To: oven design team
Subject: kick-off, countertop high-speed oven

Cafés and small shops want hot food while the customer waits, and have no kitchen, hood or three-phase supply. We will build them a commercial combination oven that uses microwaves and hot air together. We expect to sell 1,500 a year. It is a middle-priced product: cost matters, but after safety and uptime.

What it must do:
- Bring a chilled 200 g sandwich to 70 °C, crisp outside, in about 90 seconds.
- Take food 240 mm across and 140 mm high, with air at up to 250 °C.
- Run from a 230 V, 20 A single-phase socket, drawing no more than 16 A.

Where it stands:
- Within 520 mm wide, 750 mm deep and 750 mm high, handle included, mains cord aside.
- Between other machines, so no air may enter or leave at the sides.
- At least 80 mm clear underneath for wiping the counter.
- No more than 75 kg, for two people to lift.

How it is used:
- One hand opens it, with at most 40 N at the handle. The door stays shut by itself, with at least 15 N there.
- Cooks want somewhere to set a hot dish down while loading. Whichever way the door opens, 100 N on its far edge must neither tip the oven nor bend anything.
- Staff choose a dish on a touch screen, load new menus from a USB stick, and wash the air filter daily without tools.

Safety:
- The rules for commercial microwave ovens apply: leakage of at most 5 mW/cm² at 50 mm, and no interlock within reach of a straight 100 mm rod.
- The standard test finger must not reach moving blades from the food space, even with removable filters out.
- Spray-proof to IPX3; the air around it is greasy and steamy.

Processes and suppliers are open.

## Design

## What 16 A leaves for cooking

Heating 200 g of food by 65 K takes about 0.2 kg × 3.5 kJ/kgK × 65 K = 46 kJ. A magnetron giving 1 kW can do that in 46 s if the food absorbs everything, so 90 seconds is plausible. Crisping needs hot air as well.

Two 1.5 kW elements preheat the chamber. With the magnetron's 1.5 kW on top, and 0.3 kW for fans and controls, the oven would draw 4.8 kW, or 21 A. A changeover relay therefore feeds either the second element or the microwaves. By these ratings it draws at most 3.3 kW, or 14.3 A, whatever the software does; the transformer's loss comes on top.

## Fitting a chamber into 520 mm

The chamber is 305 mm wide and deep. Its cooking plate is 282 mm wide at the front and 272 mm long.

The blower could stand on a side wall, but wheel space and motor take 55 + 164 mm. Even a chamber cut to the food's 240 mm would leave only 60 mm of the 520 for insulation, hinges and casing, which take 155 mm here. It goes behind the chamber, where 750 mm of depth allows it.

Controls beside the door lose too. The door, with a hinge arm at each side, is 452 mm wide. That leaves 68 mm, and a 5 inch screen's glass is 76 mm on its short side. The controls go above the door, on a face that leans back 29°. Most electrical units lie on a deck over the chamber, and the 7.5 kg transformer stands low at the back.

## Air and microwaves through the same roof

A 124 mm wheel draws air through the rear baffle and throws it over the ring-shaped elements. The air rises, runs forward under the roof and blows down through 49 holes of 10 mm. Their 38 cm² matches the baffle's slots.

Microwaves enter through the roof as well, so this jet plate cannot be metal: holes of 10 mm would hold back a 122 mm wave. It is 3 mm mica board. A turntable would spread the waves, but it wastes the corners of a square chamber and puts a shaft through a greasy floor. A slow aluminium stirrer above the jet plate does the job instead.

The baffle's slots are 4 mm wide, because the blades run 4 mm behind it and the grease filter can be taken off. With the jet plate out, a finger could also pass through the 31 mm over the baffle. Two M4 screws therefore stand up through the plate from nuts in its ledges, and only a screwdriver frees it.

## A door that is also the shelf

A side-hinged door would sweep 450 mm in front of the oven and give no place for a dish. The door drops down instead and reaches 283 mm from its pivot.

Each 6 mm steel arm has a tail, 42 mm behind and 42 mm above the pivot, that moves a slotted link. After 90° the tail is back at the same height, and the slot's end stops the door. With 100 N on one corner, the arm sees 100 N × 199 mm / 219 mm³ = 91 MPa at its first screw hole, well below the 355 MPa yield of S355.

A tension spring pulls each link. Its rate is 81,500 × 2.2⁴ / (8 × 15.8³ × 85) = 0.71 N/mm. Stretched by 46 mm it pulls 33 N on the shut door; at 90° it pulls 88 N, and the pair all but balances the door's weight. I estimate 20 N holding the handle shut and 24 N to open it.

## Keeping the microwaves in

A metal contact strip round the mouth is about 1 m long. At only 0.1 N/mm it pushes back with 100 N, which is 63 N at the handle, and grease spoils the contact. I use a choke: a channel 29 mm wide and 14 mm deep round the door, roofed by metal fingers except for a 10 mm mouth. It works across a 2 mm gap without contact. A silicone seal fills the mouth, and its thin lip folds by 1.5 mm to take up tolerances.

A keel on each link works the door switches. The two interlocks, whose buttons start 123 mm behind the frame's face, open within the door's first degree. One breaks the transformer's supply, the other the coils of the microwave relays. A third switch, held by a cam until about the fifth degree, then shorts the transformer's primary, so that the fuse blows if power still reaches it.

## Cooling without side vents

A 160 mm fan in the base draws air through the washable filter. A little of it leaves through the hinge slots and cools the door. The other vents are all behind the magnetron, so most of the rest must pass its fins. The magnetron loses 0.5 kW; an estimated 52 m³/h carries that off with a rise of 29 K. The fan is fed ahead of the main contactor and runs on if the 320 °C limit trips.

The lower front panel hangs on two tongues and two 25 N magnets. The USB socket is behind it, and the filter slides out beneath it.

## Making 1,500 a year

Drawn shells would need press tools paid for by only 1,500 ovens a year. Almost everything is laser-cut and folded instead, which asks for one thickness per piece, bend radii of at least that thickness in most places, and holes clear of bends.

- Chamber, door and head: 304 sheet, 1 to 1.5 mm, with welded seams. The baffle, blower plate and wheel are 304 too.
- Cover and back: 430 sheet, 1 mm, with two corner pieces welded to the cover. Base, deck and supports: galvanised sheet, 1.5 and 2 mm.
- Arms, brackets and links: S355 plate, 6 and 3 mm, zinc-plated, on bronze bushes.
- Handle brackets: investment cast, for their tapered hollow shape.
- Cover clips: six per oven, 9,000 a year, enough for a stamping die.
- Seals: extruded silicone, sawn to mitres.

Magnetron, transformer, blower motor, elements, fan, screen, switches, mica and feet are bought.

## Order of assembly

Chamber, baffle, waveguide and front frame are welded first and then insulated. The base goes on with its feet and fan. The blower, complete with elements and wheel, enters from behind through a 184 mm port. Transformer, motor stay, hinge brackets, supports and the loaded deck follow, then magnetron and stirrer.

The door's liner is bolted to the arms and set to its 2 mm gap before the springs and skin go on. Head, wiring, back and cover come last, before the electrical, interlock and leakage tests.

## Check against the brief

- Size: met, 460 × 680 × 670 mm. The cord's bend needs about 50 mm more behind.
- Clear underneath: met, 93 mm at the filter guide's lip.
- Mass: met, about 64 kg.
- Food size: met, 164 mm free height over a 282 × 272 mm plate, or 159 mm under the jet plate's two screws.
- Current: not shown. The transformer's loss and power factor have to be added to the 14.3 A, and the total kept within 16 A.
- 90 seconds and 250 °C: to be tested.
- Handle forces: 24 N and 20 N by calculation; to be tested.
- 100 N on the door: no tipping, by calculation; bending to be tested. Arm and link stay well below yield, the link at 28,300 N·mm / 42 mm / 29 mm² = 23 MPa, but the pivot bolts rely on being clamped tight, and their preload has to be worked out. The load acts 380 mm ahead of the front feet, 38 N·m. The 628 N oven tips only if its centre of mass lies less than 61 mm behind them. The transformer and blower motor alone hold it with 74 N × 384 mm + 30 N × 375 mm = 40 N·m, and the rest, door open, also has its centre behind those feet.
- No air at the sides: met for the cabinet, which has no vents there. A little air from the door leaves through the 2 mm gap round its edges, in front of the cabinet. Some of it goes sideways, which stays open until a strip closes the gap at the door's sides.
- Screen, USB, filter without tools: met.
- Rod: met, 123 mm for both interlocks. The monitor switch stands only 93 mm in, but pressing it cannot start the microwaves.
- Test finger: met by calculation at the baffle, whose 4 mm slots stop the tip after about 2 mm, short of the blades, and over it by the jet plate, which comes out only with a screwdriver.
- Leakage: missed by estimate, and to be tested. The choke's corners are not calculated, and the blower shaft's sleeve is the weakest seal, passing an estimated 1 to 2 W into the cabinet. Just 1 W from one vent, spread over a 50 mm half-sphere of 157 cm², gives 6.4 mW/cm². The sleeve needs a quarter-wave choke, to be worked out and tested; the motor may have to move back.
- IPX3: to be tested. The cover's folded flanges alone would leave gaps of up to 8 mm at its rear top corners. Spray could reach the mains parts there, so welded corner pieces close them.
- Greasy, steamy air: not answered yet. The mesh filter stops no steam, and the fan blows it over the control board, which needs a coating or a closed box.
- Uptime: unknown. The lives of magnetron, blower and door parts have to be compared with a café's daily use.
- Cost: not costed; parts and labour must be priced before release.

The thin, merely vented door may reach about 85 °C outside in long use. Steel that hot burns at a touch, so a safe door front is missed. The door needs a second outer skin over an air gap, to be sized and tested; the lower panel, only 10 mm below the open door, may have to make room, and the skin's weight may call for stronger springs.

Some weak spots stay open. Wear of the links' guide bushes delays the interlocks, so the wear they can bear must be worked out, and leakage must be measured again after the endurance test. Hot air reaches the food mainly from above; if its underside stays soft in tests, it needs a raised, open rack. The cooking plate has no rim at its front and sides to hold spills, and must get one.

Five points are not yet solved in the model that follows, and all hold up its release:

- hot door front
- microwaves along the blower shaft
- air leaving at the door's sides
- greasy steam at the control board
- cooking plate without a rim at its front and sides

design.py (build123d, millimetres) builds the pieces and their assembly, and ends with product, the parts list, where each made piece names the folder of its shop programs. Its other words: bodies: what moves as one, the first standing still; joins: how the copies of a body hold; joints: a tree, each at 0 in the pose drawn; stops: copies that meet at the end of a range; loops: pins that close a linkage; followers: pushed along until they touch; springs: their two ends; cables: drawn only; order: each copy with the way it comes from, and how far; show: about six seconds of the product at work; along: threaded on before the wire is fixed; bends: pressed aside as the other moves; carries: the load of its use; yearly: how many are made in a year; spec: the ratings, loads, sizes and flows of such a product. Part 1 of 3:

FILE: design.py
"""Countertop high-speed oven: jets of hot air and microwaves, 17 litres, 230 V."""
from math import cos, radians, tan

from build123d import *


SIDES = (1, -1)
LEFT, RIGHT, FRONT, BACK, DOWN, UP = (-1, 0, 0), (1, 0, 0), (0, -1, 0), (0, 1, 0), (0, 0, -1), (0, 0, 1)
CUT = Mode.SUBTRACT
THIN, MID, THICK, STRIP, PLATE = 1, 1.5, 2, 3, 6  # sheet gauges
PILOT, CLEAR = 3.3, 4.8  # holes for 4.2 sheet screws
SEAM = 0.5

# Cabinet; its one-off panels share an origin on the floor under the middle of the front frame
SIDE, DEPTH, BOTTOM, TOP = 230, 550, 110, 670
CORNER, SKIRT, LAP = 20, 126, 23
BASE_X, BASE_Y, BASE_RIM, RIM_HOLES = 207, 14, 150, 139
FLOOR, REAR, WALL = BOTTOM + THICK, DEPTH - 2 * THIN, BASE_X + MID
POST_Y, POST_X, POST_HOLES, BAND_Z = 460, 225, 219, 472  # cover supports
DECK = 492
CLIP_Y, CLIP_Z, FRAME_RIM = 30, (151, 334, 558), 18
FRAME_TOP, FOAM = TOP - THIN - 2, 3  # foam tape under the top seam is pressed down to 2
EXHAUST_X, EXHAUST_W, EXHAUST_D, EXHAUST_Z = 122, 56, 30, (322, 642)
FEET = [(s * 145, y) for s in SIDES for y in (86, 508)]
LEG_TOP_D, LEG_END_D, LEG_H = 50, 38, 82
LEG_LAND, LEG_THREAD, LEG_PITCH, LEG_TAPPED = 18, 12, 1.75, 30
TOE_D, TOE_H, TOE_PAD, TOE_BAND, TOE_FLATS, TOE_STEM = 34, 28, (26, 3), (7, 15), 32, 28
FAN_Y, FAN, FAN_H, FAN_HOLES, FAN_FLANGE = 120, 160, 62, 138.5, 6  # 160 mm axial fan
FILTER_X, FILTER_Y, FILTER_Z, FILTER_MAGNET = 85, (10, 210), (99, 109), (8, 3)
DUCT_X, DUCT_H, VENT_PITCH = 60, 108, 7  # cooling duct
STAY_X, STAY_Y = 60, 526  # carries the far end of the blower motor

# Chamber
CAVITY_X, CAVITY_Z, BAFFLE_Y, CAVITY_END, ROOF = 152.5, 230, 306.5, 362, 455
JET_Z, JET_T, JET_D, JET_PITCH, JET_ROWS, JET_SIZE, JET_CORNER = CAVITY_Z + 185, 3, 10, 38, 7, 303, 4
MOUTH_TOP, FLOOR_R = JET_Z + JET_T + 2, 3
RUNNER_Z, MIDDLE_Y, TRAY, WOOL = 248, 154, (-140, 132), 25
LEDGE, KEEPER, KEEPER_END, TRAY_EAR = (20, 284), (10, 45), 165, 110  # width and length; the cooking plate's ears run under the keepers
TRAY_TRAVEL = [MIDDLE_Y + TRAY[1] - BAFFLE_Y, MIDDLE_Y + TRAY[1] - THICK - KEEPER_END]
BLOWER_Z, PORT_D, BLOWER_D, INLET_D, GASKET = (CAVITY_Z + ROOF) / 2, 184, 220, 88, 0.5
INLET_SLOT, INLET_PITCH = 4, 6  # keeps a fingertip from the wheel when the grease filter is off
SPACER, MOTOR_FLANGE, SHAFT_D = (10, 1.5, 30), 4, 12
IMPELLER_Z, IMPELLER_D, BLADE_X, BLADE_Y, BLADE_H = -19, 124, (26, 58), 20, 32
HUB_D, HUB_L, HUB_FLANGE, HUB_BORE = 18, 11, (36, 2), 10
SLEEVE = 16, 1, 28.5  # stops microwaves where a shaft leaves the chamber or the waveguide
PIPE, PIPE_L, PIPE_Z = (16, 1.5), 200, 435
COILS = {"Inner element": (70, 270), "Outer element": (83, 90)}  # radius, bearing of the legs
GUIDE_X, GUIDE_H, GUIDE_Y, ANTENNA_Y = 43, 43, (110, 330), 311  # WR340 waveguide, 86 x 43
GUIDE_TOP, STIRRER_Z, STIRRER_EARS, STIRRER_LIFT = ROOF + 2 * THIN + GUIDE_H, 438, 30, 30
ROD_D, SPINDLE_D, SPINDLE_IN, WINDOW, WINDOW_HOLES = 12, 7, 12, (146, 104), (130, 80)
MAGNETRON_W, MAGNETRON_L, MAGNETRON_H, MAGNETRON_HOLES = 94, 80, 62, (114, 35)

# Door and handle
DOOR_X, DOOR_FACE, DOOR_BACK, DOOR_Z = 226, -25, -2, (179, 471)
DOOR_HOLES, DOOR_EAR, PANEL_TOP, PANEL_EAR, PANEL_R = (272, 332, 392), 17, 164, 9, 18
TONGUE_X, TONGUE_W = 140, 16  # the lower panel hangs in two slots of the frame
BAR_D, BAR_WALL, BAR_X, BAR_Y, BAR_Z, BAR_HOLES = 30, 1.5, 190, -85, 404, 172
CAP_T, PLUG_D, PLUG_L = 2, BAR_D - 2 * BAR_WALL - 0.3, 30
BRACKET_H, BRACKET_R, BRACKET_L, BRACKET_FOOT, BRACKET_TIP = 40, 9, 55, (162, 200), (152, 182)
BRACKET_WALL, HANDLE_SPACER = 3, (10, 1.5, 41.5)  # the screw clamps through the spacer
BADGE, BADGE_AT, BADGE_HOLES = (38, 22), (174, 146), 15.5

# Microwave choke and seal: a channel round the door pan, roofed by the liner's fingers but for its mouth, which the seal fills.
# With the silicone it is a quarter wave at 2450 MHz; its width, depth and mouth and the seal's profile are tuned together.
PAN_LAP, PAN_Z = 8, (CAVITY_Z + MOUTH_TOP) / 2
PAN = 2 * (CAVITY_X + PAN_LAP), MOUTH_TOP - CAVITY_Z + 2 * PAN_LAP
CHOKE_W, CHOKE_D, CHOKE_MOUTH, FINGER_PITCH, FINGER_GAP = 29, 14, 10, 16, 2
SEAL_FOOT, SEAL_FLOOR, SEAL_FLAP, SEAL_LIP = 4, -2, 1, 3.5  # the frame folds the lip down to 2
SEAL = [(-4, 0), (0, 0), (0, -SEAL_FOOT), (CHOKE_MOUTH, -SEAL_FOOT), (CHOKE_MOUTH, 0), (CHOKE_W + 1, 0), (CHOKE_W + 1, SEAL_FLAP), (CHOKE_MOUTH - 1, SEAL_FLAP),
        (CHOKE_MOUTH - 1, SEAL_FLOOR + 0.2), (1.9, SEAL_LIP), (1.7, SEAL_LIP - 0.3), (7.2, SEAL_FLOOR), (1, SEAL_FLOOR), (1, SEAL_FLAP), (-4, SEAL_FLAP)]

# Hinges
PIVOT_Y, PIVOT_Z, CRANK, EYE, ARM_ROOT = -11, 188, 42, 9, 12
TAIL_Y, TAIL_Z = PIVOT_Y + CRANK, PIVOT_Z + CRANK
HINGE_X, ARM_X, ARM_BACK = BASE_X + PLATE + STRIP, DOOR_X - THIN - PLATE, DOOR_BACK - 2
LINK_L, LINK_W, LINK_GUIDE, LINK_EYE = 175, 20, 54, 10.2
BUSH_D, BUSH_BORE, BUSH_COLLAR, EYE_D = 9.8, 6.2, 14, 10
PIVOT_BUSH, LINK_BUSH = (5.4, PLATE + 1.2), (1.2, STRIP + 0.6)  # lengths of collar and journal
HINGE_GAP, HINGE_BOLTS, LINER_HOLES = (175, 262), (45, 120), (302, 422)
CLEAT_Z, CLEAT_L, CLEAT_Y, CLEAT_PITCH = 369, 198, 26, 150  # ties each hinge bracket to the front frame
BUFFER_X, BUFFER_Z = 221, 455  # the shut door's arms lie on buffers in the front frame
SPRING_D, SPRING_WIRE, SPRING_COILS, SPRING_FREE = 18, 2.2, 85, 216  # wound without initial tension; the pair all but balances the open door
SPRING_TILT = 25  # levers the link over its guide, so that the springs pull hardest on the shut door
ANCHOR_L, HOOK_D, HOOK_EYE = 15, 4, 6
SPRING_RUN, HOOK_SEAT = POST_Y - ANCHOR_L - TAIL_Y - LINK_L, (HOOK_D - SPRING_WIRE) / 2
SPRING_L = round(SPRING_RUN / cos(radians(SPRING_TILT)) - 2 * HOOK_SEAT, 2)

# Door switches: a keel on each link works them, deeper in the cabinet than a 100 mm rod can reach.
# Its end lets the interlocks go in the door's first degree; its cam holds the monitor down until the fifth.
SWITCH_W, SWITCH_OUT = 10.3, 4
INTERLOCK, MONITOR = (125, 188), (93, 177)  # where the keel meets each button
PRESSED = 2, 2, 2.5
CAM_DWELL, CAM_RAMP = 3, (13, 6)

# Control head
HEAD_Z, CHIN_Z, NOSE_Z, NOSE_Y, SLOPE = 488, 514, (544, 566), -63, 29
BROW_Y = NOSE_Y + (TOP - NOSE_Z[1]) * tan(radians(SLOPE))
HEAD = [(0, HEAD_Z), (DOOR_FACE, HEAD_Z), (DOOR_FACE, CHIN_Z), (NOSE_Y, NOSE_Z[0]), (NOSE_Y, NOSE_Z[1]), (BROW_Y, TOP), (0, TOP)]
FACE = Pos(0, NOSE_Y, NOSE_Z[1]) * Rot(X=90 - SLOPE) * Pos(Y=58)
FASCIA_H, FASCIA_X, FASCIA_END, SCREEN, BUTTON_X = 103, 140, 220, (108, 66), 187
GLASS = 121, 76  # a 5 inch screen's outside
PANEL_HOLE = 22.3  # for 22 mm panel fittings

# Control board and heat sink
BOARD, BOARD_T, BOARD_HOLES, BOARD_AT = (160, 70), 1.6, (148, 58), Pos(0, 55, DECK - MID + 10)
HEADERS = {  # JST series, ways, x of pin 1; no two are alike, so that each plug fits its own header only
    "supply": ("VH", 2, -64), "coil": ("VH", 4, -51), "probe": ("PH", 2, -31), "door": ("XH", 2, -20), "speed": ("PH", 3, -8),
    "heaters": ("XH", 4, 5), "microwave": ("XH", 5, 22), "button": ("XH", 3, 41), "screen": ("PH", 4, 55)}
HEADER_Y, HEADER_PITCH = 27, {"PH": 2, "XH": 2.5, "VH": 3.96}
SINK_AT, SINK_L, SINK_W, SINK_H, SINK_FOOT, RELAY_PITCH = Pos(135, 205, DECK), 170, 80, 34, 14, 55


def facing(point, way):
    return Location(Plane(point, z_dir=way))


def grid(x, y):
    return [Pos(i * x / 2, j * y / 2) for i in SIDES for j in SIDES]


def ring(radius, *angles):
    return [Rot(Z=a) * Pos(X=radius) for a in angles]


def toward(place):
    return Plane(place).z_dir


FLIP = Rot(X=180)
JET_PINS = [Pos(s * (CAVITY_X - LEDGE[0] / 2)) for s in SIDES]  # screws that lock the jet plate
BLOWER = Pos(0, CAVITY_END + MID + GASKET, BLOWER_Z) * Rot(X=-90)
IMPELLER = BLOWER * Pos(Z=IMPELLER_Z) * FLIP
BLOWER_RIM, MOTOR_HOLES = ring(102, *range(0, 360, 30)), ring(55, *range(45, 360, 90))
BLOWER_STUDS = BLOWER_RIM[::6]  # the gasket and the blower hang on these two while the screws go in
COIL_LEGS = {name: ring(r, a + 11, a - 11) for name, (r, a) in COILS.items()}
MAGNETRON, STIRRER = Pos(0, ANTENNA_Y, GUIDE_TOP + MID), Pos(0, MIDDLE_Y, GUIDE_TOP)
STIRRER_MOTOR, CROSS_PIN = STIRRER * Pos(Z=STIRRER_LIFT), facing((0, 0, -7), RIGHT)
FAN_AT, BUTTON, USB = Pos(0, FAN_Y, FLOOR), FACE * Pos(BUTTON_X, 0, THIN), facing((170, 0, 140), FRONT)
PROBE, BULB, VENT = (facing((s * EXHAUST_X, CAVITY_END + MID, z), BACK) for s, z in ((-1, PIPE_Z), (-1, 255), (1, PIPE_Z)))
GLAND, RESET, PLUG = facing((-165, DEPTH - THIN, 525), BACK), facing((-165, DEPTH - THIN, 420), BACK), Pos(-165, 720, 18)
EARTHS = [Pos(-194, 520, DECK), Pos(182, 335, DECK)]  # for the mains, and for the high-voltage return
GROMMETS = [Pos(x, y, DECK) for x, y in ((-96, 518), (185, 518), (-186, 90), (186, 90), (-130, 518), (150, 518), (186, 55))]
ANCHORS = [Pos(s * HINGE_X, POST_Y, TAIL_Z + SPRING_RUN * tan(radians(SPRING_TILT))) * Rot(X=90) for s in SIDES]
SPRINGS = [at * Pos(Z=ANCHOR_L) * Rot(X=SPRING_TILT) * Pos(Z=HOOK_SEAT) for at in ANCHORS]
MAGNETS = [facing((s * 100, 0, 146), FRONT) for s in SIDES]
BUFFERS = [facing((s * BUFFER_X, 0, BUFFER_Z), FRONT) for s in SIDES]
SWITCH_SIDES, SWITCH_HOLES = (1, -1, 1), ((2.8, 11.1), (13.1, -11.1))  # miniature switch, DIN 41635 form A
SWITCH_SEATS = [at * Pos(Y=SWITCH_OUT - pressed) for at, pressed in zip((Pos(0, *INTERLOCK), Pos(0, *INTERLOCK), Pos(0, *MONITOR) * Rot(X=-90)), PRESSED)]
SWITCHES = [Pos(s * (BASE_X + PLATE + SWITCH_W / 2)) * at for s, at in zip(SWITCH_SIDES, SWITCH_SEATS)]
TURN = Rot(Z=-90)
UNITS = {  # what is bought, its size, its number of terminals, its places
    "Terminal block": ("terminal block 2-pole 32 A", (36, 30, 22), 4, [Pos(-160, 480, DECK) * TURN]),
    "Fuse holder": ("fuse holder with ceramic fuse 20 A", (60, 20, 25), 2, [Pos(-180, 402, DECK) * TURN]),
    "Mains filter": ("mains filter 250 V 20 A with varistor", (70, 50, 35), 4, [Pos(-115, 420, DECK) * TURN]),
    "Contactor": ("contactor 2-pole 25 A, coil 24 V", (80, 45, 75), 6, [Pos(-140, 302, DECK) * TURN]),
    "Power supply": ("switch-mode supply 230 V to 24 V 35 W", (99, 82, 30), 4, [Pos(-135, 178, DECK) * TURN]),
    "Solid-state relay": ("solid-state relay 240 V 25 A", (36, 45, 26), 4, [SINK_AT * Pos(0, i * RELAY_PITCH, SINK_H) for i in (-1, 0, 1)]),
    "Capacitor": ("capacitor 1.1 uF 2500 V with bleed resistor and strap", (100, 52, 35), 2, [Pos(112, 375, DECK) * TURN]),
    "HV fuse holder": ("fuse holder with high-voltage fuse 5 kV 0.9 A", (70, 16, 16), 2, [Pos(182, 420, DECK) * TURN]),
    "Rectifier": ("rectifier stack 12 kV 0.5 A", (30, 12, 10), 2, [Pos(160, 335, DECK) * TURN]),
    "Transformer": ("high-voltage transformer 230 V to 2.2 kV and 3.3 V", (110, 105, 120), 6, [Pos(-10, 470, FLOOR)]),
    "Reactor": ("reactor choke 5 mH 2 A", (60, 55, 60), 2, [Pos(130, 435, FLOOR)]),
    "Converter": ("frequency converter 230 V 200 W", (130, 58, 50), 8, [Pos(BASE_X, 500, 320) * Rot(Y=-90)]),
    "Fan relay": ("relay 250 V 8 A, coil 24 V, in its socket", (50, 34, 45), 4, [Pos(-150, 62, DECK) * TURN]),
    "Fan fuse": ("fuse holder with time-lag fuse 1 A", (60, 20, 25), 2, [Pos(-108, 62, DECK) * TURN]),
    "Changeover relay": ("changeover relay 250 V 16 A, coil 24 V, in its socket", (50, 34, 45), 6, [Pos(150, 62, DECK) * TURN]),
    "Microwave fuse": ("fuse holder with ceramic time-lag fuse 10 A", (60, 20, 25), 2, [Pos(108, 62, DECK) * TURN]),
}
DECK_UNITS = [name for name in UNITS if UNITS[name][3][0].position.Z == DECK]


def ears(name):
    length, width, _ = UNITS[name][1]
    return grid(length + 12, width - 20) if width > 60 else [Pos(s * (length / 2 + 6)) for s in SIDES]


def unit_screws(*names):
    return [at * ear * Pos(Z=THICK) for name in names for at in UNITS[name][3] for ear in ears(name)]


def sideways(x, points, inward=False):
    """The same places on the right and on the left, pointing out of the cabinet or into it."""
    return [facing((s * x, y, z), (-s if inward else s, 0, 0)) for s in SIDES for y, z in points]


# Fasteners by the joint that they serve; z points the way they come from
SCREWS = {
    "frame": [Pos(s * x, 26, BOTTOM) * FLIP for s in SIDES for x in (125, 192)],
    "chamber": [Pos(s * 120, CAVITY_END + 14, BOTTOM) * FLIP for s in SIDES],
    "guide": [Pos(s * (FILTER_X + 13), y, BOTTOM - THIN) * FLIP for s in SIDES for y in (50, 190)],
    "supports": sideways(WALL, [(y, RIM_HOLES) for y in (482, 525)]),
    "deck": sideways(WALL, [(y, DECK + 12) for y in (40, 270, 490)]),
    "converter": unit_screws("Converter"),
    "deck units": unit_screws(*DECK_UNITS),
    "sink": [SINK_AT * at * Pos(Z=THICK) for at in grid(SINK_W + SINK_FOOT, SINK_L - 30)],
    "relays": unit_screws("Solid-state relay"),
    "duct": [Pos(0, 450, DECK + THIN) * at for at in grid(2 * DUCT_X + 20, 140)],
    "stay foot": [Pos(s * 40, STAY_Y + 10, BOTTOM) * FLIP for s in SIDES],
    "stay head": [Pos(s * 40, STAY_Y + 10, DECK) for s in SIDES],
    "back": [facing((s * 70, DEPTH - THIN, z), BACK) for s in SIDES for z in (RIM_HOLES, DECK - 14)],
    "cover": [facing((s * POST_HOLES, DEPTH, z), BACK) for s in SIDES for z in (180, 400, 620)],
}
M4_SCREWS = {
    "blower": [BLOWER * at * Pos(Z=THICK) for at in BLOWER_RIM if at not in BLOWER_STUDS],
    "head": [facing((s * POST_HOLES, 2 * MID, z), BACK) for s in SIDES for z in (525, 625)],
    "stirrer": [Pos(0, MIDDLE_Y, STIRRER_Z - THIN) * FLIP],
    "stirrer motor": [STIRRER * Pos(s * STIRRER_EARS, 0, STIRRER_LIFT + THICK) for s in SIDES],
    "window": [Pos(0, MIDDLE_Y, ROOF - THIN) * at * FLIP for at in grid(*WINDOW_HOLES)],
    "jet plate": [Pos(0, MIDDLE_Y, JET_Z - THIN - 2) * at * FLIP for at in JET_PINS],  # tightened on nuts under the ledges, they don't squeeze the mica
}
SHORT_BOLTS = {
    "links": sideways(ARM_X - sum(LINK_BUSH), [(TAIL_Y, TAIL_Z)], inward=True),
    "guides": sideways(BASE_X + PLATE + sum(LINK_BUSH), [(TAIL_Y + LINK_GUIDE, TAIL_Z)]),
    "door": sideways(DOOR_X, [(PIVOT_Y, z) for z in DOOR_HOLES]),
    "stay": [facing((s * 28, STAY_Y + MID, BLOWER_Z), BACK) for s in SIDES],
}
LONG_BOLTS = {"brackets": sideways(BASE_X + PLATE, [(y, RIM_HOLES) for y in HINGE_BOLTS]),
              "cleats": sideways(BASE_X + PLATE, [(CLEAT_Y, CLEAT_Z + s * CLEAT_PITCH / 2) for s in SIDES])}
LINER_BOLTS = sideways(ARM_X - THIN, [(PIVOT_Y, z) for z in LINER_HOLES], inward=True)
PIVOT_BOLTS = sideways(ARM_X - sum(PIVOT_BUSH), [(PIVOT_Y, PIVOT_Z)], inward=True)
STUDS = {
    "magnetron": [MAGNETRON * at * Pos(Z=-MID) for at in grid(*MAGNETRON_HOLES)],
    "stirrer": [STIRRER * Pos(s * STIRRER_EARS, 0, -THIN) for s in SIDES],
    "filter": [facing((s * 62, BAFFLE_Y + THIN, BLOWER_Z), FRONT) for s in SIDES],
    "fan": [FAN_AT * at * Pos(Z=-THICK) for at in grid(FAN_HOLES, FAN_HOLES)],
    "base units": [at * Pos(Z=-2 * THICK) for at in unit_screws("Transformer", "Reactor")],
    "blower": [BLOWER * at * Pos(Z=-GASKET - MID) for at in BLOWER_STUDS],
}
NUTS = {
    "magnetron": [at * Pos(Z=MID + THICK) for at in STUDS["magnetron"]],
    "fan": [at * Pos(Z=THICK + FAN_FLANGE) for at in STUDS["fan"]],
    "base units": unit_screws("Transformer", "Reactor"),
    "magnets": [at * FLIP * Pos(Z=MID) for at in MAGNETS],
    "earth": [at * Pos(Z=2) for at in EARTHS],
    "anchors": [at * FLIP * Pos(Z=MID) for at in ANCHORS],
    "blower": [BLOWER * at * Pos(Z=THICK) for at in BLOWER_STUDS],
}
CLINCH_NUTS = {
    "blower": [at * Pos(Z=-THICK - GASKET - MID) * FLIP for at in M4_SCREWS["blower"]],
    "head": [at * Pos(Z=-2 * MID - THIN) * FLIP for at in M4_SCREWS["head"]],
    "window": [at * Pos(Z=-2 * THIN) * FLIP for at in M4_SCREWS["window"]],
    "jet plate": [at * Pos(Z=-2) for at in M4_SCREWS["jet plate"]],
}
M6_CLINCH_NUTS = {
    **{joint: [at * Pos(Z=-PLATE - THICK) * FLIP for at in places] for joint, places in LONG_BOLTS.items()},
    "sensors": [at * Pos(Z=-MID) * FLIP for at in (PROBE, BULB)],
}
SCREEN_HOLES = grid(GLASS[0] + 16, GLASS[1] + 10)
SCREEN_STUDS = [FACE * at * FLIP for at in SCREEN_HOLES]
STANDOFFS = [BOARD_AT * at * Pos(Z=-10) for at in grid(*BOARD_HOLES)]
SWITCH_SCREWS = [at * facing((s * SWITCH_W / 2, y, z), (s, 0, 0)) for at, s in zip(SWITCHES, SWITCH_SIDES) for y, z in SWITCH_HOLES]
HANDLE_SCREWS = [facing((s * BAR_HOLES, DOOR_FACE + THIN + THICK, BAR_Z), BACK) for s in SIDES]
PLUG_HOLE = facing((0, 0, BAR_HOLES - BAR_X), BACK)
BADGE_RIVETS = [facing((BADGE_AT[0] + s * BADGE_HOLES, DOOR_FACE - THIN, BADGE_AT[1]), FRONT) for s in SIDES]


def every(joints):
    return [at for places in joints.values() for at in places]


# Features: each adds to, or cuts from, the part that is being built. Sections are (y, z), (x, z) or (x, y).

def both(half):
    return -half, half


def mirrored(*half):
    return [(-u, v) for u, v in reversed(half)] + list(half)


def prism(axis, span, *corners, radius=0, mode=Mode.ADD):
    """A polygon drawn out over span; radius rounds all corners, or is listed for each."""
    plane, way = {"X": (Plane.YZ, RIGHT), "Y": (Plane.XZ, BACK), "Z": (Plane.XY, UP)}[axis]
    with BuildSketch(plane.offset(span[0] * plane.z_dir.dot(Vector(way))), mode=Mode.PRIVATE) as sketch:
        with BuildLine():
            Polyline(*corners, close=True)
        make_face()
        for corner, r in zip(corners, radius if isinstance(radius, list) else [radius] * len(corners)):
            if r:
                fillet(sketch.vertices().sort_by_distance(corner)[0], r)
    extrude(sketch.sketch, span[1] - span[0], dir=way, mode=mode)

def block(x, y, z, radius=0, axis="Z", mode=Mode.ADD):
    span, (u0, u1), (v0, v1) = {"X": (x, y, z), "Y": (y, x, z), "Z": (z, x, y)}[axis]
    prism(axis, span, (u0, v0), (u1, v0), (u1, v1), (u0, v1), radius=radius, mode=mode)


def far_face(corners, t):
    """The corners of the line that runs t to the left of these."""
    points = [Vector(c) for c in corners]
    normals = [(b - a).normalized().rotate(Axis.Z, 90) for a, b in zip(points, points[1:])]
    pairs = zip(points, normals[:1] + normals, normals + normals[-1:])
    return [tuple(p + (m + n) * t / (1 + m.dot(n)))[:2] for p, m, n in pairs]


def fold(axis, span, t, *corners, inside=None):
    """Folded sheet: one face runs through the corners, the metal lies to its left; bends have an inside radius of t."""
    points = [Vector(c) for c in corners]
    lefts = [(b - a).cross(c - b).Z > 0 for a, b, c in zip(points, points[1:], points[2:])]
    bends = list(zip(inside or [t] * len(lefts), lefts))
    near, far = [r + t * left for r, left in bends], [r + t * (not left) for r, left in bends]
    prism(axis, span, *corners, *far_face(corners, t)[::-1], radius=[0, *near, 0, 0, *far[::-1], 0])

def rod(d, z0, z1, places=(Pos(),), mode=Mode.ADD):
    with Locations(*[at * Pos(Z=(z0 + z1) / 2) for at in places]):
        Cylinder(d / 2, abs(z1 - z0), mode=mode)


def pierce(d, *groups):
    rod(d, -8, 8, [at for group in groups for at in group], CUT)


def slots(length, width, places):
    with BuildSketch(*places, mode=Mode.PRIVATE) as sketch:
        SlotOverall(length, width)
    extrude(sketch.sketch, 5, both=True, mode=CUT)


def grille(d, width, pitch, place):
    """A round opening with bars that keep fingers out."""
    count = int((d - 2 * width) / 2 / pitch)
    for y in range(-count * pitch, count * pitch + 1, pitch):
        slots(int((d ** 2 - 4 * y ** 2) ** 0.5), width, [place * Pos(Y=y)])


def hexagon(flats, z0, z1, sides=6):
    with BuildSketch(Plane.XY.offset(z0), mode=Mode.PRIVATE) as sketch:
        RegularPolygon(flats / 2, sides, major_radius=False)
    extrude(sketch.sketch, z1 - z0)


def mitred_top(top, ear):
    """The top flange of a front panel, with ears that fold down and meet the side flanges in a mitred seam."""
    start = DOOR_FACE + 2 * THIN
    fold("X", both(DOOR_X - 2 * THIN), THIN, (DOOR_BACK, top), (DOOR_FACE, top), (DOOR_FACE, top - 10))
    fold("Y", (start, DOOR_BACK), THIN, *mirrored((DOOR_X, top), (DOOR_X, top - ear))[::-1])
    seam = (start, top - 2 * THIN), (start + ear - 2 * THIN, top - ear), (0, top - ear)
    for s in SIDES:
        prism("X", (s * (DOOR_X - THIN), s * DOOR_X), *seam, (0, top - ear - SEAM), (seam[1][0] - SEAM / 2, top - ear - SEAM),
              (start, top - 2 * THIN - SEAM), mode=CUT)


# Cabinet

def make_cover():
    with BuildPart() as cover:
        fold("Y", (0, REAR), THIN, *mirrored((SIDE, TOP), (SIDE, SKIRT), (BASE_X + SEAM, SKIRT))[::-1], inside=[THIN, CORNER - THIN, CORNER - THIN, THIN])
        fold("X", both(SIDE - LAP - 1), THIN, (DEPTH, TOP - LAP), (DEPTH, TOP), (DEPTH - 10, TOP))
        fold("Z", (SKIRT + 4, TOP - LAP - 1), THIN, (SIDE, DEPTH - 10), (SIDE, DEPTH), (SIDE - LAP, DEPTH))
        fold("Y", (REAR, REAR + THIN), THIN, (SIDE, TOP - LAP - SEAM), (SIDE, TOP), (SIDE - LAP - SEAM, TOP), inside=[CORNER - THIN])  # meets the corner piece
        mirror(about=Plane.YZ)
        pierce(CLEAR, SCREWS["cover"])
    return cover.part


def make_cover_corner():
    span = CORNER - LAP - SEAM, CORNER
    with BuildPart() as corner:  # closes the cover's rear top corner between the flanges; its seams are welded shut
        block(span, span, (0, THIN), [0, 0, CORNER, 0])
    return corner.part


def make_cover_clip(width=20, joggle=MID + 0.2):
    with BuildPart() as clip:  # hooks behind a flange of the front frame, with a lead-in
        fold("Z", both(width / 2), THIN, (-joggle - 1, -25), (-joggle, -19), (-joggle, -8), (0, 0), (0, 20))
    return clip.part


def make_cover_hook():
    return make_cover_clip(360, TOP - THIN - FRAME_TOP + MID)  # holds the cover's top down on the foam


def make_seam_gasket():
    half, top, radius = SIDE - THIN, TOP - THIN, CORNER - THIN
    with BuildPart() as tape:  # stuck under the head's top, it bridges the seam to the cover
        prism("Y", (-4, FRAME_RIM), *mirrored((half, top), (half, TOP - CORNER - 1)), radius=[0, radius, radius, 0])
        prism("Y", (-4, FRAME_RIM), *mirrored((half - FOAM, top - FOAM), (half - FOAM, TOP - CORNER - 1)), radius=[0, radius - FOAM, radius - FOAM, 0], mode=CUT)
    return tape.part


def make_base():
    with BuildPart() as base:
        fold("Y", (BASE_Y, REAR - 2 * THICK), THICK, *mirrored((BASE_X, BOTTOM), (BASE_X, BASE_RIM)))
        fold("X", both(BASE_X - 2 * THICK - 1), THICK, (REAR - 20, BOTTOM), (REAR, BOTTOM), (REAR, BASE_RIM))
        grille(FAN - 8, 8, 11, FAN_AT)
        pierce(LEG_THREAD + 1.5, [Pos(x, y, FLOOR) for x, y in FEET])
        pierce(PILOT, *[SCREWS[joint] for joint in ("guide", "supports", "back")])
        pierce(CLEAR, SCREWS["frame"], SCREWS["chamber"], SCREWS["stay foot"])
        pierce(8.7, M6_CLINCH_NUTS["brackets"])
        pierce(4, STUDS["fan"], STUDS["base units"])
    return base.part


def make_front_frame():
    edge, tongue, (low, high) = SIDE - THIN, BASE_X - 5, HINGE_GAP
    with BuildPart() as frame:
        fold("Z", (SKIRT + 2, TOP - CORNER - 2), MID, *mirrored((edge, 0), (edge, FRAME_RIM)))
        prism("Y", (0, MID), *mirrored((edge - 2 * MID, FRAME_TOP), (edge - 2 * MID, TOP - 40)), radius=[0, CORNER - 4, CORNER - 4, 0])
        block(both(tongue + MID), (0, MID), (FRAME_TOP - 3 * MID, TOP), mode=CUT)
        fold("X", both(tongue), MID, (FRAME_RIM, FRAME_TOP), (0, FRAME_TOP), (0, FLOOR), (36, FLOOR))
        block(both(CAVITY_X), both(5), (CAVITY_Z, MOUTH_TOP), [FLOOR_R, FLOOR_R, 2, 2], "Y", CUT)
        block(both(200), both(5), (DECK + 22, TOP - 22), 10, "Y", CUT)
        for s in SIDES:  # slots for the hinges and the lower panel's tongues
            block((s * (edge - 5), s * SIDE), both(20), (low - 6, high + 6), mode=CUT)
            block((s * (edge - 6), s * edge), (0, MID), (low - 4, high + 4))
            block((s * (BASE_X - 1.5), s * (ARM_X + PLATE + 1.5)), both(5), HINGE_GAP, mode=CUT)
            slots(TONGUE_W + 2.5, 2, [Pos(s * TONGUE_X, 0, PANEL_TOP - 0.2) * Rot(X=90)])
        pierce(PILOT, SCREWS["frame"])
        pierce(CLEAR, M4_SCREWS["head"], MAGNETS)
        pierce(4, BUFFERS)
        pierce(PANEL_HOLE, [USB])
    return frame.part


def make_cover_support(side):
    top, low = TOP - THIN, SKIRT + 2
    with BuildPart() as support:
        fold("Z", (BAND_Z, TOP - CORNER), MID, (POST_X, REAR), (BASE_X, REAR), (BASE_X, MID), (POST_X, MID))
        fold("Z", (low, BAND_Z), MID, (POST_X, REAR), (BASE_X, REAR), (BASE_X, POST_Y), (POST_X, POST_Y))
        block((BASE_X, POST_X), (POST_Y, POST_Y + 2 * MID + 1), (BAND_Z - 4, BAND_Z), mode=CUT)
        fold("Y", (20, REAR - 20), MID, (WALL, top - 30), (WALL, top), (WALL - 20, top))
        rod(4.3, -MID, 0, ANCHORS, CUT)
        pierce(CLEAR, SCREWS["supports"], SCREWS["deck"], M4_SCREWS["head"])
        pierce(PILOT, SCREWS["cover"], SCREWS["converter"] if side > 0 else [])
        if side < 0:
            mirror(about=Plane.YZ, mode=Mode.REPLACE)
    return support.part


def make_deck():
    under = DECK - MID
    with BuildPart() as deck:  # carries the electrical units
        fold("Y", (10, REAR - 2 * MID - 1), MID, *mirrored((BASE_X, under), (BASE_X, DECK + 22)))
        fold("X", both(BASE_X - 2 * MID - 1), MID, (6, DECK + 16), (6, under), (REAR - MID, under), (REAR - MID, DECK - 24))
        block(both(68), (GUIDE_Y[0] - 6, ANTENNA_Y + MAGNETRON_L / 2), (under, DECK), 6, mode=CUT)
        block((80, 165), (450, 495), (under, DECK), 6, mode=CUT)  # two openings let the cooling air up
        block((SINK_AT.position.X - 30, SINK_AT.position.X + 30), (150, 260), (under, DECK), 6, mode=CUT)
        pierce(25, GROMMETS)
        pierce(PILOT, *[SCREWS[joint] for joint in ("deck", "deck units", "sink", "duct", "back")])
        pierce(CLEAR, SCREWS["stay head"])
        pierce(4, EARTHS)
        pierce(4.2, STANDOFFS)
    return deck.part


def make_back_panel():
    with BuildPart() as panel:  # its only vents are the cooling duct's, so that the air must pass the magnetron
        prism("Y", (REAR, REAR + THIN), *mirrored((POST_X, TOP - 9), (POST_X, SKIRT + 2), (BASE_X - 2, SKIRT + 2), (BASE_X - 2, FLOOR)),
              radius=[2, 0, 2, 9, 9, 2, 0, 2])
        slots(2 * DUCT_X - 12, 5, [Pos(0, REAR, z) * Rot(X=90) for z in range(DECK + 8, DECK + DUCT_H - 5, VENT_PITCH)])
        pierce(CLEAR, SCREWS["back"], SCREWS["cover"])
        pierce(PIPE[0] + 6, [facing((EXHAUST_X, REAR, PIPE_Z), BACK)])
        pierce(20.3, [GLAND])
        pierce(10.4, [RESET])
    return panel.part


def make_exhaust_duct():
    half, deep, (low, high) = EXHAUST_W / 2, EXHAUST_D + THIN, EXHAUST_Z
    with BuildPart() as duct:
        fold("Z", (2 * THIN, high - low), THIN, *mirrored((half, deep), (half, THIN), (half + 14, THIN))[::-1])
        fold("X", both(half - 2 * THIN), THIN, (0, 0), (deep, 0), (deep, 10))
    return duct.part


def make_cooling_duct():
    front, top, fins = ANTENNA_Y + MAGNETRON_L / 2 + SEAM, DECK + DUCT_H, MAGNETRON.position.Z + 6
    with BuildPart() as duct:  # its front wall lets only the air from the magnetron's fins through to the vents
        fold("Y", (front + 2 * THIN, REAR), THIN, *mirrored((DUCT_X, top), (DUCT_X, DECK + THIN), (DUCT_X + 18, DECK + THIN))[::-1])
        fold("X", both(DUCT_X - 2 * THIN), THIN, (front + 10, top), (front, top), (front, DECK))
        block(both(DUCT_X), (front, front + THIN), (DECK, top - 3 * THIN))
        block(both(MAGNETRON_W / 2 - 2), (front, front + THIN), (fins, fins + MAGNETRON_H - 10), 2, "Y", CUT)
        pierce(CLEAR, SCREWS["duct"])
    return duct.part


def make_motor_stay():
    with BuildPart() as stay:  # stiff against the wheel's unbalance, it gives as the hot chamber grows
        fold("X", both(STAY_X), MID, (STAY_Y + 17, DECK - MID), (STAY_Y, DECK - MID), (STAY_Y, FLOOR), (STAY_Y + 17, FLOOR))
        pierce(PILOT, SCREWS["stay foot"], SCREWS["stay head"])
        pierce(9, SHORT_BOLTS["stay"])
    return stay.part


def make_filter_guide():
    half, low, end = FILTER_X + 2, FILTER_Z[0] - THIN, FILTER_Y[1] + FILTER_MAGNET[1]
    with BuildPart() as guide:  # a sloping lip leads the filter in, and a magnet on the far wall keeps it
        fold("Y", (BASE_Y + 6, end - THIN), THIN, *mirrored((half, low), (half, BOTTOM - THIN), (half + 20, BOTTOM - THIN)))
        fold("X", both(half - 3), THIN, (BASE_Y - 7, low - 5), (BASE_Y + 2, low), (end + THIN, low), (end + THIN, BOTTOM - 1))
        block(both(FILTER_X - 14), (BASE_Y + 18, FILTER_Y[1] - 16), (low, BOTTOM), 6, mode=CUT)
        pierce(CLEAR, SCREWS["guide"])
    return guide.part


def make_lower_panel():
    curve = BOTTOM + PANEL_R
    with BuildPart() as panel:
        fold("X", both(DOOR_X - 2 * THIN), THIN, (DOOR_FACE, PANEL_TOP - 5), (DOOR_FACE, BOTTOM), (BASE_Y - 1, BOTTOM), inside=[PANEL_R - THIN])
        fold("Z", (curve + 1, PANEL_TOP - 2 * THIN), THIN, *mirrored((DOOR_X, DOOR_FACE), (DOOR_X, DOOR_BACK)))
        for s in SIDES:
            prism("X", (s * (DOOR_X - THIN), s * DOOR_X), (DOOR_FACE + 2 * THIN, curve + 1), (DOOR_FACE + 2 * THIN, BOTTOM), (BASE_Y - 1, BOTTOM),
                  (BASE_Y - 1, SKIRT - SEAM), (DOOR_BACK, SKIRT - SEAM), (DOOR_BACK, curve + 1), radius=[0, PANEL_R - 1, 0, 0, 0, 0])
        mitred_top(PANEL_TOP, PANEL_EAR)
        tongue = mirrored((TONGUE_W / 2 - 3, 9), (TONGUE_W / 2, 3), (TONGUE_W / 2, DOOR_BACK))
        for s in SIDES:
            prism("Z", (PANEL_TOP - THIN, PANEL_TOP), *[(s * TONGUE_X + x, y) for x, y in tongue])
        pierce(2.1, BADGE_RIVETS)
    return panel.part


def make_name_plate():
    with BuildPart() as plate:
        block(both(BADGE[0] / 2), both(BADGE[1] / 2), (0, THIN), 1.5)
        pierce(2.1, [Pos(s * BADGE_HOLES) for s in SIDES])
    return plate.part


def make_leg():
    with BuildPart() as leg:  # a hollow catering leg, drawn solid
        Cone(LEG_END_D / 2, LEG_TOP_D / 2, LEG_H - LEG_LAND, align=(Align.CENTER, Align.CENTER, Align.MIN))
        rod(LEG_TOP_D, LEG_H - LEG_LAND, LEG_H)
        fillet(leg.edges().filter_by(GeomType.CIRCLE).sort_by(Axis.Z)[0], 2)
        rod(LEG_THREAD, 0, LEG_TAPPED, [Pos(), Pos(Z=LEG_H - LEG_TAPPED)], CUT)
    return leg.part


def make_toe():
    with BuildPart() as toe:
        with BuildSketch(Plane.XZ):
            Polygon((0, 0), (TOE_PAD[0] / 2, 0), (TOE_PAD[0] / 2, TOE_PAD[1]), (TOE_D / 2, TOE_BAND[0]), (TOE_D / 2, TOE_H), (0, TOE_H))
        revolve(axis=Axis.Z)
        with BuildSketch(Plane.XY.offset(TOE_BAND[1])):
            Circle(TOE_D)
            RegularPolygon(TOE_FLATS / 2, 8, major_radius=False, rotation=22.5, mode=CUT)
        extrude(amount=TOE_H, mode=CUT)
        rod(LEG_THREAD, TOE_H, TOE_H + TOE_STEM)
        chamfer(toe.edges().sort_by(Axis.Z)[-1], 1)
    return toe.part


# Chamber

def make_chamber_shell():
    with BuildPart() as shell:
        fold("Y", (MID, CAVITY_END), THIN, *mirrored((CAVITY_X, CAVITY_Z), (CAVITY_X, ROOF))[::-1], inside=[FLOOR_R] * 2)
    return shell.part


def make_chamber_roof():
    with BuildPart() as roof:
        block(both(CAVITY_X + THIN), (MID, CAVITY_END), (ROOF, ROOF + THIN))
        block(both(40), (MIDDLE_Y - 40, MIDDLE_Y + 40), (ROOF, ROOF + THIN), 8, mode=CUT)
        pierce(5.4, CLINCH_NUTS["window"])
    return roof.part


def make_chamber_back():
    with BuildPart() as back:  # runs down to the base as the chamber's rear leg
        fold("X", both(CAVITY_X + 9), MID, (CAVITY_END, ROOF + 9), (CAVITY_END, FLOOR), (CAVITY_END + 24, FLOOR))
        block(both(130), (CAVITY_END, CAVITY_END + MID), (FLOOR + 20, CAVITY_Z - WOOL), 10, "Y", CUT)
        pierce(PORT_D, [BLOWER])
        pierce(PIPE[0] - 2 * PIPE[1], [VENT])
        pierce(5.4, CLINCH_NUTS["blower"])
        pierce(4, STUDS["blower"])
        pierce(8.7, M6_CLINCH_NUTS["sensors"])
        pierce(PILOT, SCREWS["chamber"])
    return back.part


def make_baffle():
    with BuildPart() as baffle:  # seam-welded to the floor, so that no fat runs under it; its top is the jet plate's stop
        fold("Z", (CAVITY_Z + FLOOR_R, JET_Z + 9), THIN, *mirrored((CAVITY_X, BAFFLE_Y), (CAVITY_X, BAFFLE_Y + 15)))
        block(both(CAVITY_X - 2 * THIN), (BAFFLE_Y, BAFFLE_Y + THIN), (CAVITY_Z, CAVITY_Z + FLOOR_R), [1, 1, 0, 0], "Y")
        grille(INLET_D, INLET_SLOT, INLET_PITCH, Pos(0, BAFFLE_Y, BLOWER_Z) * Rot(X=90))
        pierce(4, STUDS["filter"])
    return baffle.part


def make_ledge(width, length, drilled=False):
    with BuildPart() as ledge:
        fold("Y", both(length / 2), THIN, (0, -15), (0, 0), (-width, 0))
        if drilled:  # for the jet plate's screws and their nuts
            pierce(5.4, [Pos(-width / 2)])
    return ledge.part


def make_jet_plate():
    with BuildPart() as plate:
        block(both(JET_SIZE / 2), both(JET_SIZE / 2), (0, JET_T), JET_CORNER)
        pierce(JET_D, GridLocations(JET_PITCH, JET_PITCH, JET_ROWS, JET_ROWS).locations)
        pierce(6, JET_PINS)
    return plate.part


def make_cooking_plate():
    half, waist = CAVITY_X - 1.5, CAVITY_X - KEEPER[0] - 1.5
    with BuildPart() as plate:  # drawn out, its ears keep it level and its upstand meets the keepers; pushed home, it lifts out
        fold("X", both(half), THICK, (TRAY[1] - TRAY_EAR, 0), (TRAY[1], 0), (TRAY[1], 18))
        block(both(waist), (TRAY[0], TRAY[1] - TRAY_EAR), (0, THICK), [4, 4, 0, 0])
        slots(80, 14, [Pos(Y=TRAY[0] + 18)])
    return plate.part


def make_waveguide():
    half, foot = GUIDE_X + THIN, ROOF + 2 * THIN
    with BuildPart() as guide:
        fold("Y", (GUIDE_Y[0] + THIN, GUIDE_Y[1] - THIN), THIN, *mirrored((half, GUIDE_TOP), (half, foot), (half + 14, foot))[::-1])
        fold("X", both(GUIDE_X - THIN), THIN, (GUIDE_Y[1] + THIN, foot - THIN), (GUIDE_Y[1] + THIN, GUIDE_TOP), (GUIDE_Y[0] - THIN, GUIDE_TOP), (GUIDE_Y[0] - THIN, foot - THIN))
        for s in SIDES:  # the corners meet edge to edge, and are welded shut
            block((s * GUIDE_X, s * half), (GUIDE_Y[0] + 0.2, GUIDE_Y[1] - 0.2), (foot + 2 * THIN, GUIDE_TOP - 3 * THIN))
        for y in (GUIDE_Y[0] - THIN, GUIDE_Y[1]):
            block(both(GUIDE_X), (y, y + THIN), (foot - THIN, GUIDE_TOP - 3 * THIN))
        pierce(28, [MAGNETRON])
        pierce(SLEEVE[0] - 2 * SLEEVE[1], [STIRRER])
        pierce(4, STUDS["stirrer"])
    return guide.part


def make_guide_window():
    with BuildPart() as window:  # keeps grease out of the waveguide; it centres itself on the rod before it is screwed up
        block(both(WINDOW[0] / 2), both(WINDOW[1] / 2), (-THIN, 0), 6)
        pierce(ROD_D + 0.2, [Pos()])
        pierce(5.5, grid(*WINDOW_HOLES))
    return window.part


def make_magnetron_flange():
    with BuildPart() as flange:
        block(both(65), both(MAGNETRON_L / 2 - 4), (-MID, 0), 5)
        pierce(28, [Pos()])
        pierce(4, grid(*MAGNETRON_HOLES))
    return flange.part


def make_stirrer():
    with BuildPart() as stirrer:  # two long and two short vanes
        fold("Y", both(15), THIN, *mirrored((60, 0), (82, -11))[::-1])
        fold("X", both(15), THIN, *mirrored((40, 0), (58, -11))[::-1])
        block(both(3.1), both(3.1), both(2), 0.5, mode=CUT)
    return stirrer.part


def make_blower_plate():
    with BuildPart() as plate:
        rod(BLOWER_D, 0, THICK)
        pierce(SLEEVE[0] - 2 * SLEEVE[1], [Pos()])
        pierce(CLEAR, BLOWER_RIM)
        pierce(6.4, MOTOR_HOLES)
        pierce(10.4, *COIL_LEGS.values())
    return plate.part

def make_blower_gasket():
    with BuildPart() as gasket:  # 0.6 thick, drawn as the screws squeeze it
        rod(BLOWER_D, -GASKET, 0)
        pierce(PORT_D, [Pos()])
        pierce(CLEAR, BLOWER_RIM)
    return gasket.part


def make_impeller():
    with BuildPart() as blade:  # leans back from the way it turns
        fold("X", BLADE_X, THIN, (6, 0), (BLADE_Y, 0), (BLADE_Y, BLADE_H))
        block((0, BLADE_X[0]), (6, BLADE_Y - 3), (0, THIN))
    with BuildPart() as impeller:
        rod(50, 0, THIN)
        with PolarLocations(0, 6):
            add(blade.part)
        pierce(9, [Pos()])
    return impeller.part


def make_impeller_disc():
    with BuildPart() as disc:
        rod(IMPELLER_D, 0, MID)
        with BuildSketch():  # fits the shaft's flat
            Circle(4.2)
            with Locations((0, 4.2)):
                Rectangle(10, 2, mode=CUT)
        extrude(amount=MID, mode=CUT)
    return disc.part


def make_impeller_hub():
    with BuildPart() as hub:  # its reamed bore centres the wheel, which is balanced on it
        rod(HUB_D, -HUB_L, 0)
        rod(HUB_FLANGE[0], -HUB_FLANGE[1], 0)
        rod(HUB_BORE, -HUB_L, 0, mode=CUT)
    return hub.part


def make_impeller_ring():
    with BuildPart() as shroud:  # ties the blades' free edges together
        rod(IMPELLER_D, 0, THIN)
        pierce(INLET_D, [Pos()])
    return shroud.part


def make_tube(d, wall, length):
    with BuildPart() as tube:
        rod(d, 0, length)
        rod(d - 2 * wall, 0, length, mode=CUT)
    return tube.part

def make_wool(x, y, z, *holes):
    """A pad of insulation, with holes as (diameter, places)."""
    with BuildPart() as pad:
        block(x, y, z)
        for d, places in holes:
            rod(d, -WOOL, 2 * WOOL, places, CUT)
    return pad.part


def make_roof_wool():
    with BuildPart() as pad:
        block(both(CAVITY_X + THIN), (MID, CAVITY_END), (ROOF + THIN, ROOF + THIN + WOOL))
        block(both(66), (GUIDE_Y[0] - 3, ANTENNA_Y + 41), (ROOF, DECK), mode=CUT)
        rod(14, 0, WOOL, CLINCH_NUTS["window"], CUT)
    return pad.part


def make_blower_wool():
    with BuildPart() as pad:
        rod(BLOWER_D, THICK, THICK + WOOL)
        for d, places in ((SLEEVE[0] + 10, [Pos()]), (SPACER[0] + 1, MOTOR_HOLES), (22, every(COIL_LEGS)), (20, BLOWER_RIM)):
            rod(d, 0, 2 * WOOL, places, CUT)
    return pad.part


# Door

def make_door_skin():
    low, high = DOOR_Z
    flange = BASE_X - 6
    with BuildPart() as skin:
        fold("Z", (low, high - 2 * THIN), THIN, *mirrored((DOOR_X, DOOR_FACE), (DOOR_X, DOOR_BACK)))
        fillet(skin.edges().filter_by(Axis.X).group_by(Axis.Z)[0].group_by(Axis.Y)[-1], 10)
        block(both(flange + 1.5), (DOOR_FACE, 0), (low, low + 3), mode=CUT)
        fold("X", both(flange), THIN, (DOOR_FACE, low + 10), (DOOR_FACE, low), (DOOR_BACK - 6, low))
        mitred_top(high, DOOR_EAR)
        pierce(6.6, SHORT_BOLTS["door"], HANDLE_SCREWS)
    return skin.part


def make_door_liner():
    inner, top, face = DOOR_BACK - THIN, DOOR_Z[1] - THIN, Pos(0, DOOR_BACK, PAN_Z) * Rot(X=90)
    x, z = (side / 2 + CHOKE_MOUTH for side in PAN)
    finger = CHOKE_W - CHOKE_MOUTH
    across, upright = (row(int(side / FINGER_PITCH) + 1, FINGER_PITCH) for side in PAN)
    with BuildPart() as liner:  # bolted to the arms, and set to its gap before the skin goes on
        fold("Z", (HINGE_GAP[1], BUFFER_Z - 15), THIN, *mirrored((ARM_X, DOOR_BACK), (ARM_X, DOOR_FACE + 4))[::-1])
        fold("X", both(ARM_X - 5), THIN, (DOOR_BACK, HINGE_GAP[1]), (DOOR_BACK, top), (DOOR_FACE + 4, top))
        block(both(BASE_X - 6), (inner, DOOR_BACK), (PIVOT_Z - 2, top - 5))
        block(both(x), both(5), (PAN_Z - z, PAN_Z + z), mode=CUT)
        gaps = [Rot(Z=a) * Pos(reach) * at for a, reach, places in ((0, x, upright), (90, z, across), (180, x, upright), (270, z, across)) for at in places]
        corners = [Pos(i * x, j * z) * Rot(Z=i * j * 45) for i in SIDES for j in SIDES]
        slots(2 * finger, FINGER_GAP, [face * at for at in gaps + corners])
        slots(64, 3, [Pos(72 * i, inner, top - 7) * Rot(X=90) for i in range(-2, 3)])  # cooling air from the hinge slots leaves the door here
        pierce(6, LINER_BOLTS)
        rod(8, -10, 0, SHORT_BOLTS["door"], CUT)
    return liner.part


def make_door_pan():
    with BuildPart() as pan:
        block(both(PAN[0] / 2), (-THIN, 0), both(PAN[1] / 2))
    return pan.part


def make_choke_rail(length):
    back, end = -CHOKE_D - THIN, length / 2
    mitre = [(-THIN, end - THIN), (THIN, end - THIN), (THIN, end + THIN), (CHOKE_W - THIN, end + CHOKE_W - THIN), (CHOKE_W + THIN, end + CHOKE_W - THIN)]
    with BuildPart() as rail:  # mitred, so that the channel runs on round the corners
        fold("Z", both(length), THIN, (-THIN, 0), (-THIN, back), (CHOKE_W + THIN, back), (CHOKE_W + THIN, 0))
        prism("Y", (back, 0), *mitre, *[(x, -z) for x, z in mitre[::-1]], mode=Mode.INTERSECT)
    return rail.part


def make_seal(length):
    with BuildPart() as seal:  # lip profile, mitred
        prism("Z", both(length), *SEAL)
        prism("Y", both(5), *[(x, s * (length / 2 + x)) for x, s in ((-10, -1), (40, -1), (40, 1), (-10, 1))], mode=Mode.INTERSECT)
    return seal.part


def make_handle_bar():
    with BuildPart() as bar:
        rod(BAR_D, *both(BAR_X - CAP_T))
        rod(BAR_D - 2 * BAR_WALL, *both(BAR_X), mode=CUT)
        rod(6.6, 0, BAR_D, [facing((0, 0, s * BAR_HOLES), BACK) for s in SIDES], CUT)
    return bar.part


def make_bar_plug():
    with BuildPart() as plug:
        rod(BAR_D, -CAP_T, 0)
        rod(PLUG_D, -PLUG_L, 0)
        chamfer(plug.edges().filter_by(GeomType.CIRCLE).sort_by(Axis.Z)[::3], 0.5)
        rod(6, -1, BAR_D, [PLUG_HOLE], CUT)
        rod(5, -5, 0, [PLUG_HOLE], CUT)
    return plug.part


def bracket_body(wall=0, length=BRACKET_L):
    """The bracket's outside, or its hollow, leaning from the foot on the door to the tip at the bar."""
    with BuildPart() as body:
        for z in (0, length):
            inner, outer = (a + (b - a) * z / BRACKET_L - BAR_HOLES for a, b in zip(BRACKET_FOOT, BRACKET_TIP))
            with BuildSketch(Plane(((inner + outer) / 2, 0, z))):
                RectangleRounded(outer - inner - 2 * wall, BRACKET_H - 2 * wall, BRACKET_R - wall)
        loft(ruled=True)
    return body.part


def make_handle_bracket(drilled=True):
    reach, ceiling = DOOR_FACE - BAR_Y, HANDLE_SPACER[2]
    with BuildPart() as hollow:
        add(bracket_body(BRACKET_WALL, ceiling + 5.5))
        prism("X", both(50), *mirrored((6, ceiling), (15, ceiling + 8)), mode=CUT)
        fillet([e for e in hollow.edges() if e.bounding_box().min.Z > 1], 0.8)
    with BuildPart() as bracket:
        add(bracket_body())
        add(hollow.part, mode=CUT)
        rod(BAR_D, *both(50), [facing((0, 0, reach), RIGHT)], CUT)
        if drilled:
            rod(6.6, 0, reach, mode=CUT)
    return bracket.part


def make_handle_stiffener():
    with BuildPart() as strip:
        block(both(BRACKET_FOOT[1] + 4), both(BRACKET_H / 2 + 2), (0, THICK), 4)
        pierce(6.6, [Pos(s * BAR_HOLES) for s in SIDES])
    return strip.part


# Hinges; the plates are drawn in (y, z) and are the same on both sides

def on_plate(*points):
    return [facing((0, y, z), RIGHT) for y, z in points]


ARM_TAPS, LINER_TAPS = on_plate((PIVOT_Y, PIVOT_Z), (TAIL_Y, TAIL_Z), *[(PIVOT_Y, z) for z in DOOR_HOLES]), on_plate(*[(PIVOT_Y, z) for z in LINER_HOLES])
BRACKET_PIVOT, BRACKET_TAP = on_plate((PIVOT_Y, PIVOT_Z), (TAIL_Y + LINK_GUIDE, TAIL_Z))
SEAT_HOLES = [seat * at for seat in SWITCH_SEATS[1:] for at in on_plate(*SWITCH_HOLES)]


def make_hinge_arm(tapped=True):
    front, low, top = PIVOT_Y - EYE, PIVOT_Z - EYE, BUFFER_Z + 7
    with BuildPart() as arm:
        prism("X", both(PLATE / 2), (front, low), (PIVOT_Y + 4, low), (TAIL_Y + 13, TAIL_Z), (TAIL_Y - 16, TAIL_Z + 22), (ARM_BACK, TAIL_Z + 26), (ARM_BACK, top), (front, top),
              radius=[EYE - 1, 5, EYE, 20, ARM_ROOT, 2, 3])
        if tapped:
            pierce(6, ARM_TAPS)
            pierce(5, LINER_TAPS)
    return arm.part


def make_hinge_bracket(machined=True):
    low, top, nose, bite = SKIRT + 2, BAND_Z - 2, PIVOT_Y - EYE, TAIL_Y + 14
    rear, shelf = INTERLOCK[0] + 25, INTERLOCK[1] + 19
    with BuildPart() as bracket:  # its front edge bears on the front frame
        prism("X", both(PLATE / 2), (MID, low), (rear, low), (rear, shelf - 8), (rear - 16, shelf), (112, shelf), (CLEAT_Y + 14, top), (MID, top), (MID, HINGE_GAP[1]),
              (bite, HINGE_GAP[1]), (bite, PIVOT_Z + EYE), (nose, PIVOT_Z + EYE), (nose, PIVOT_Z - EYE), (MID, PIVOT_Z - EYE),
              radius=[3, 3, 3, 3, 6, 3, 3, 3, 12, 12, EYE - 1, EYE - 1, 1.5])
        pierce(8, on_plate(*[(y, RIM_HOLES) for y in HINGE_BOLTS]))
        pierce(7, on_plate(*[(CLEAT_Y, CLEAT_Z + s * CLEAT_PITCH / 2) for s in SIDES]))
        if machined:
            pierce(EYE_D, [BRACKET_PIVOT])
            pierce(6, [BRACKET_TAP])
            pierce(6, SEAT_HOLES)  # room to set each switch by 1.5 either way
    return bracket.part


def make_hinge_cleat():
    with BuildPart() as cleat:
        fold("Z", both(CLEAT_L / 2), THICK, (-24, 0), (0, 0), (0, CLEAT_Y + 12))
        pierce(8.7, on_plate(*[(CLEAT_Y - MID, s * CLEAT_PITCH / 2) for s in SIDES]))
    return cleat.part


def make_switch_plate(tapped=True):
    with BuildPart() as plate:  # the nuts of a switch's two screws
        block(both(STRIP / 2), (-3, 19), both(15.5), 3, "X")
        if tapped:
            pierce(3, on_plate(*SWITCH_HOLES))
    return plate.part
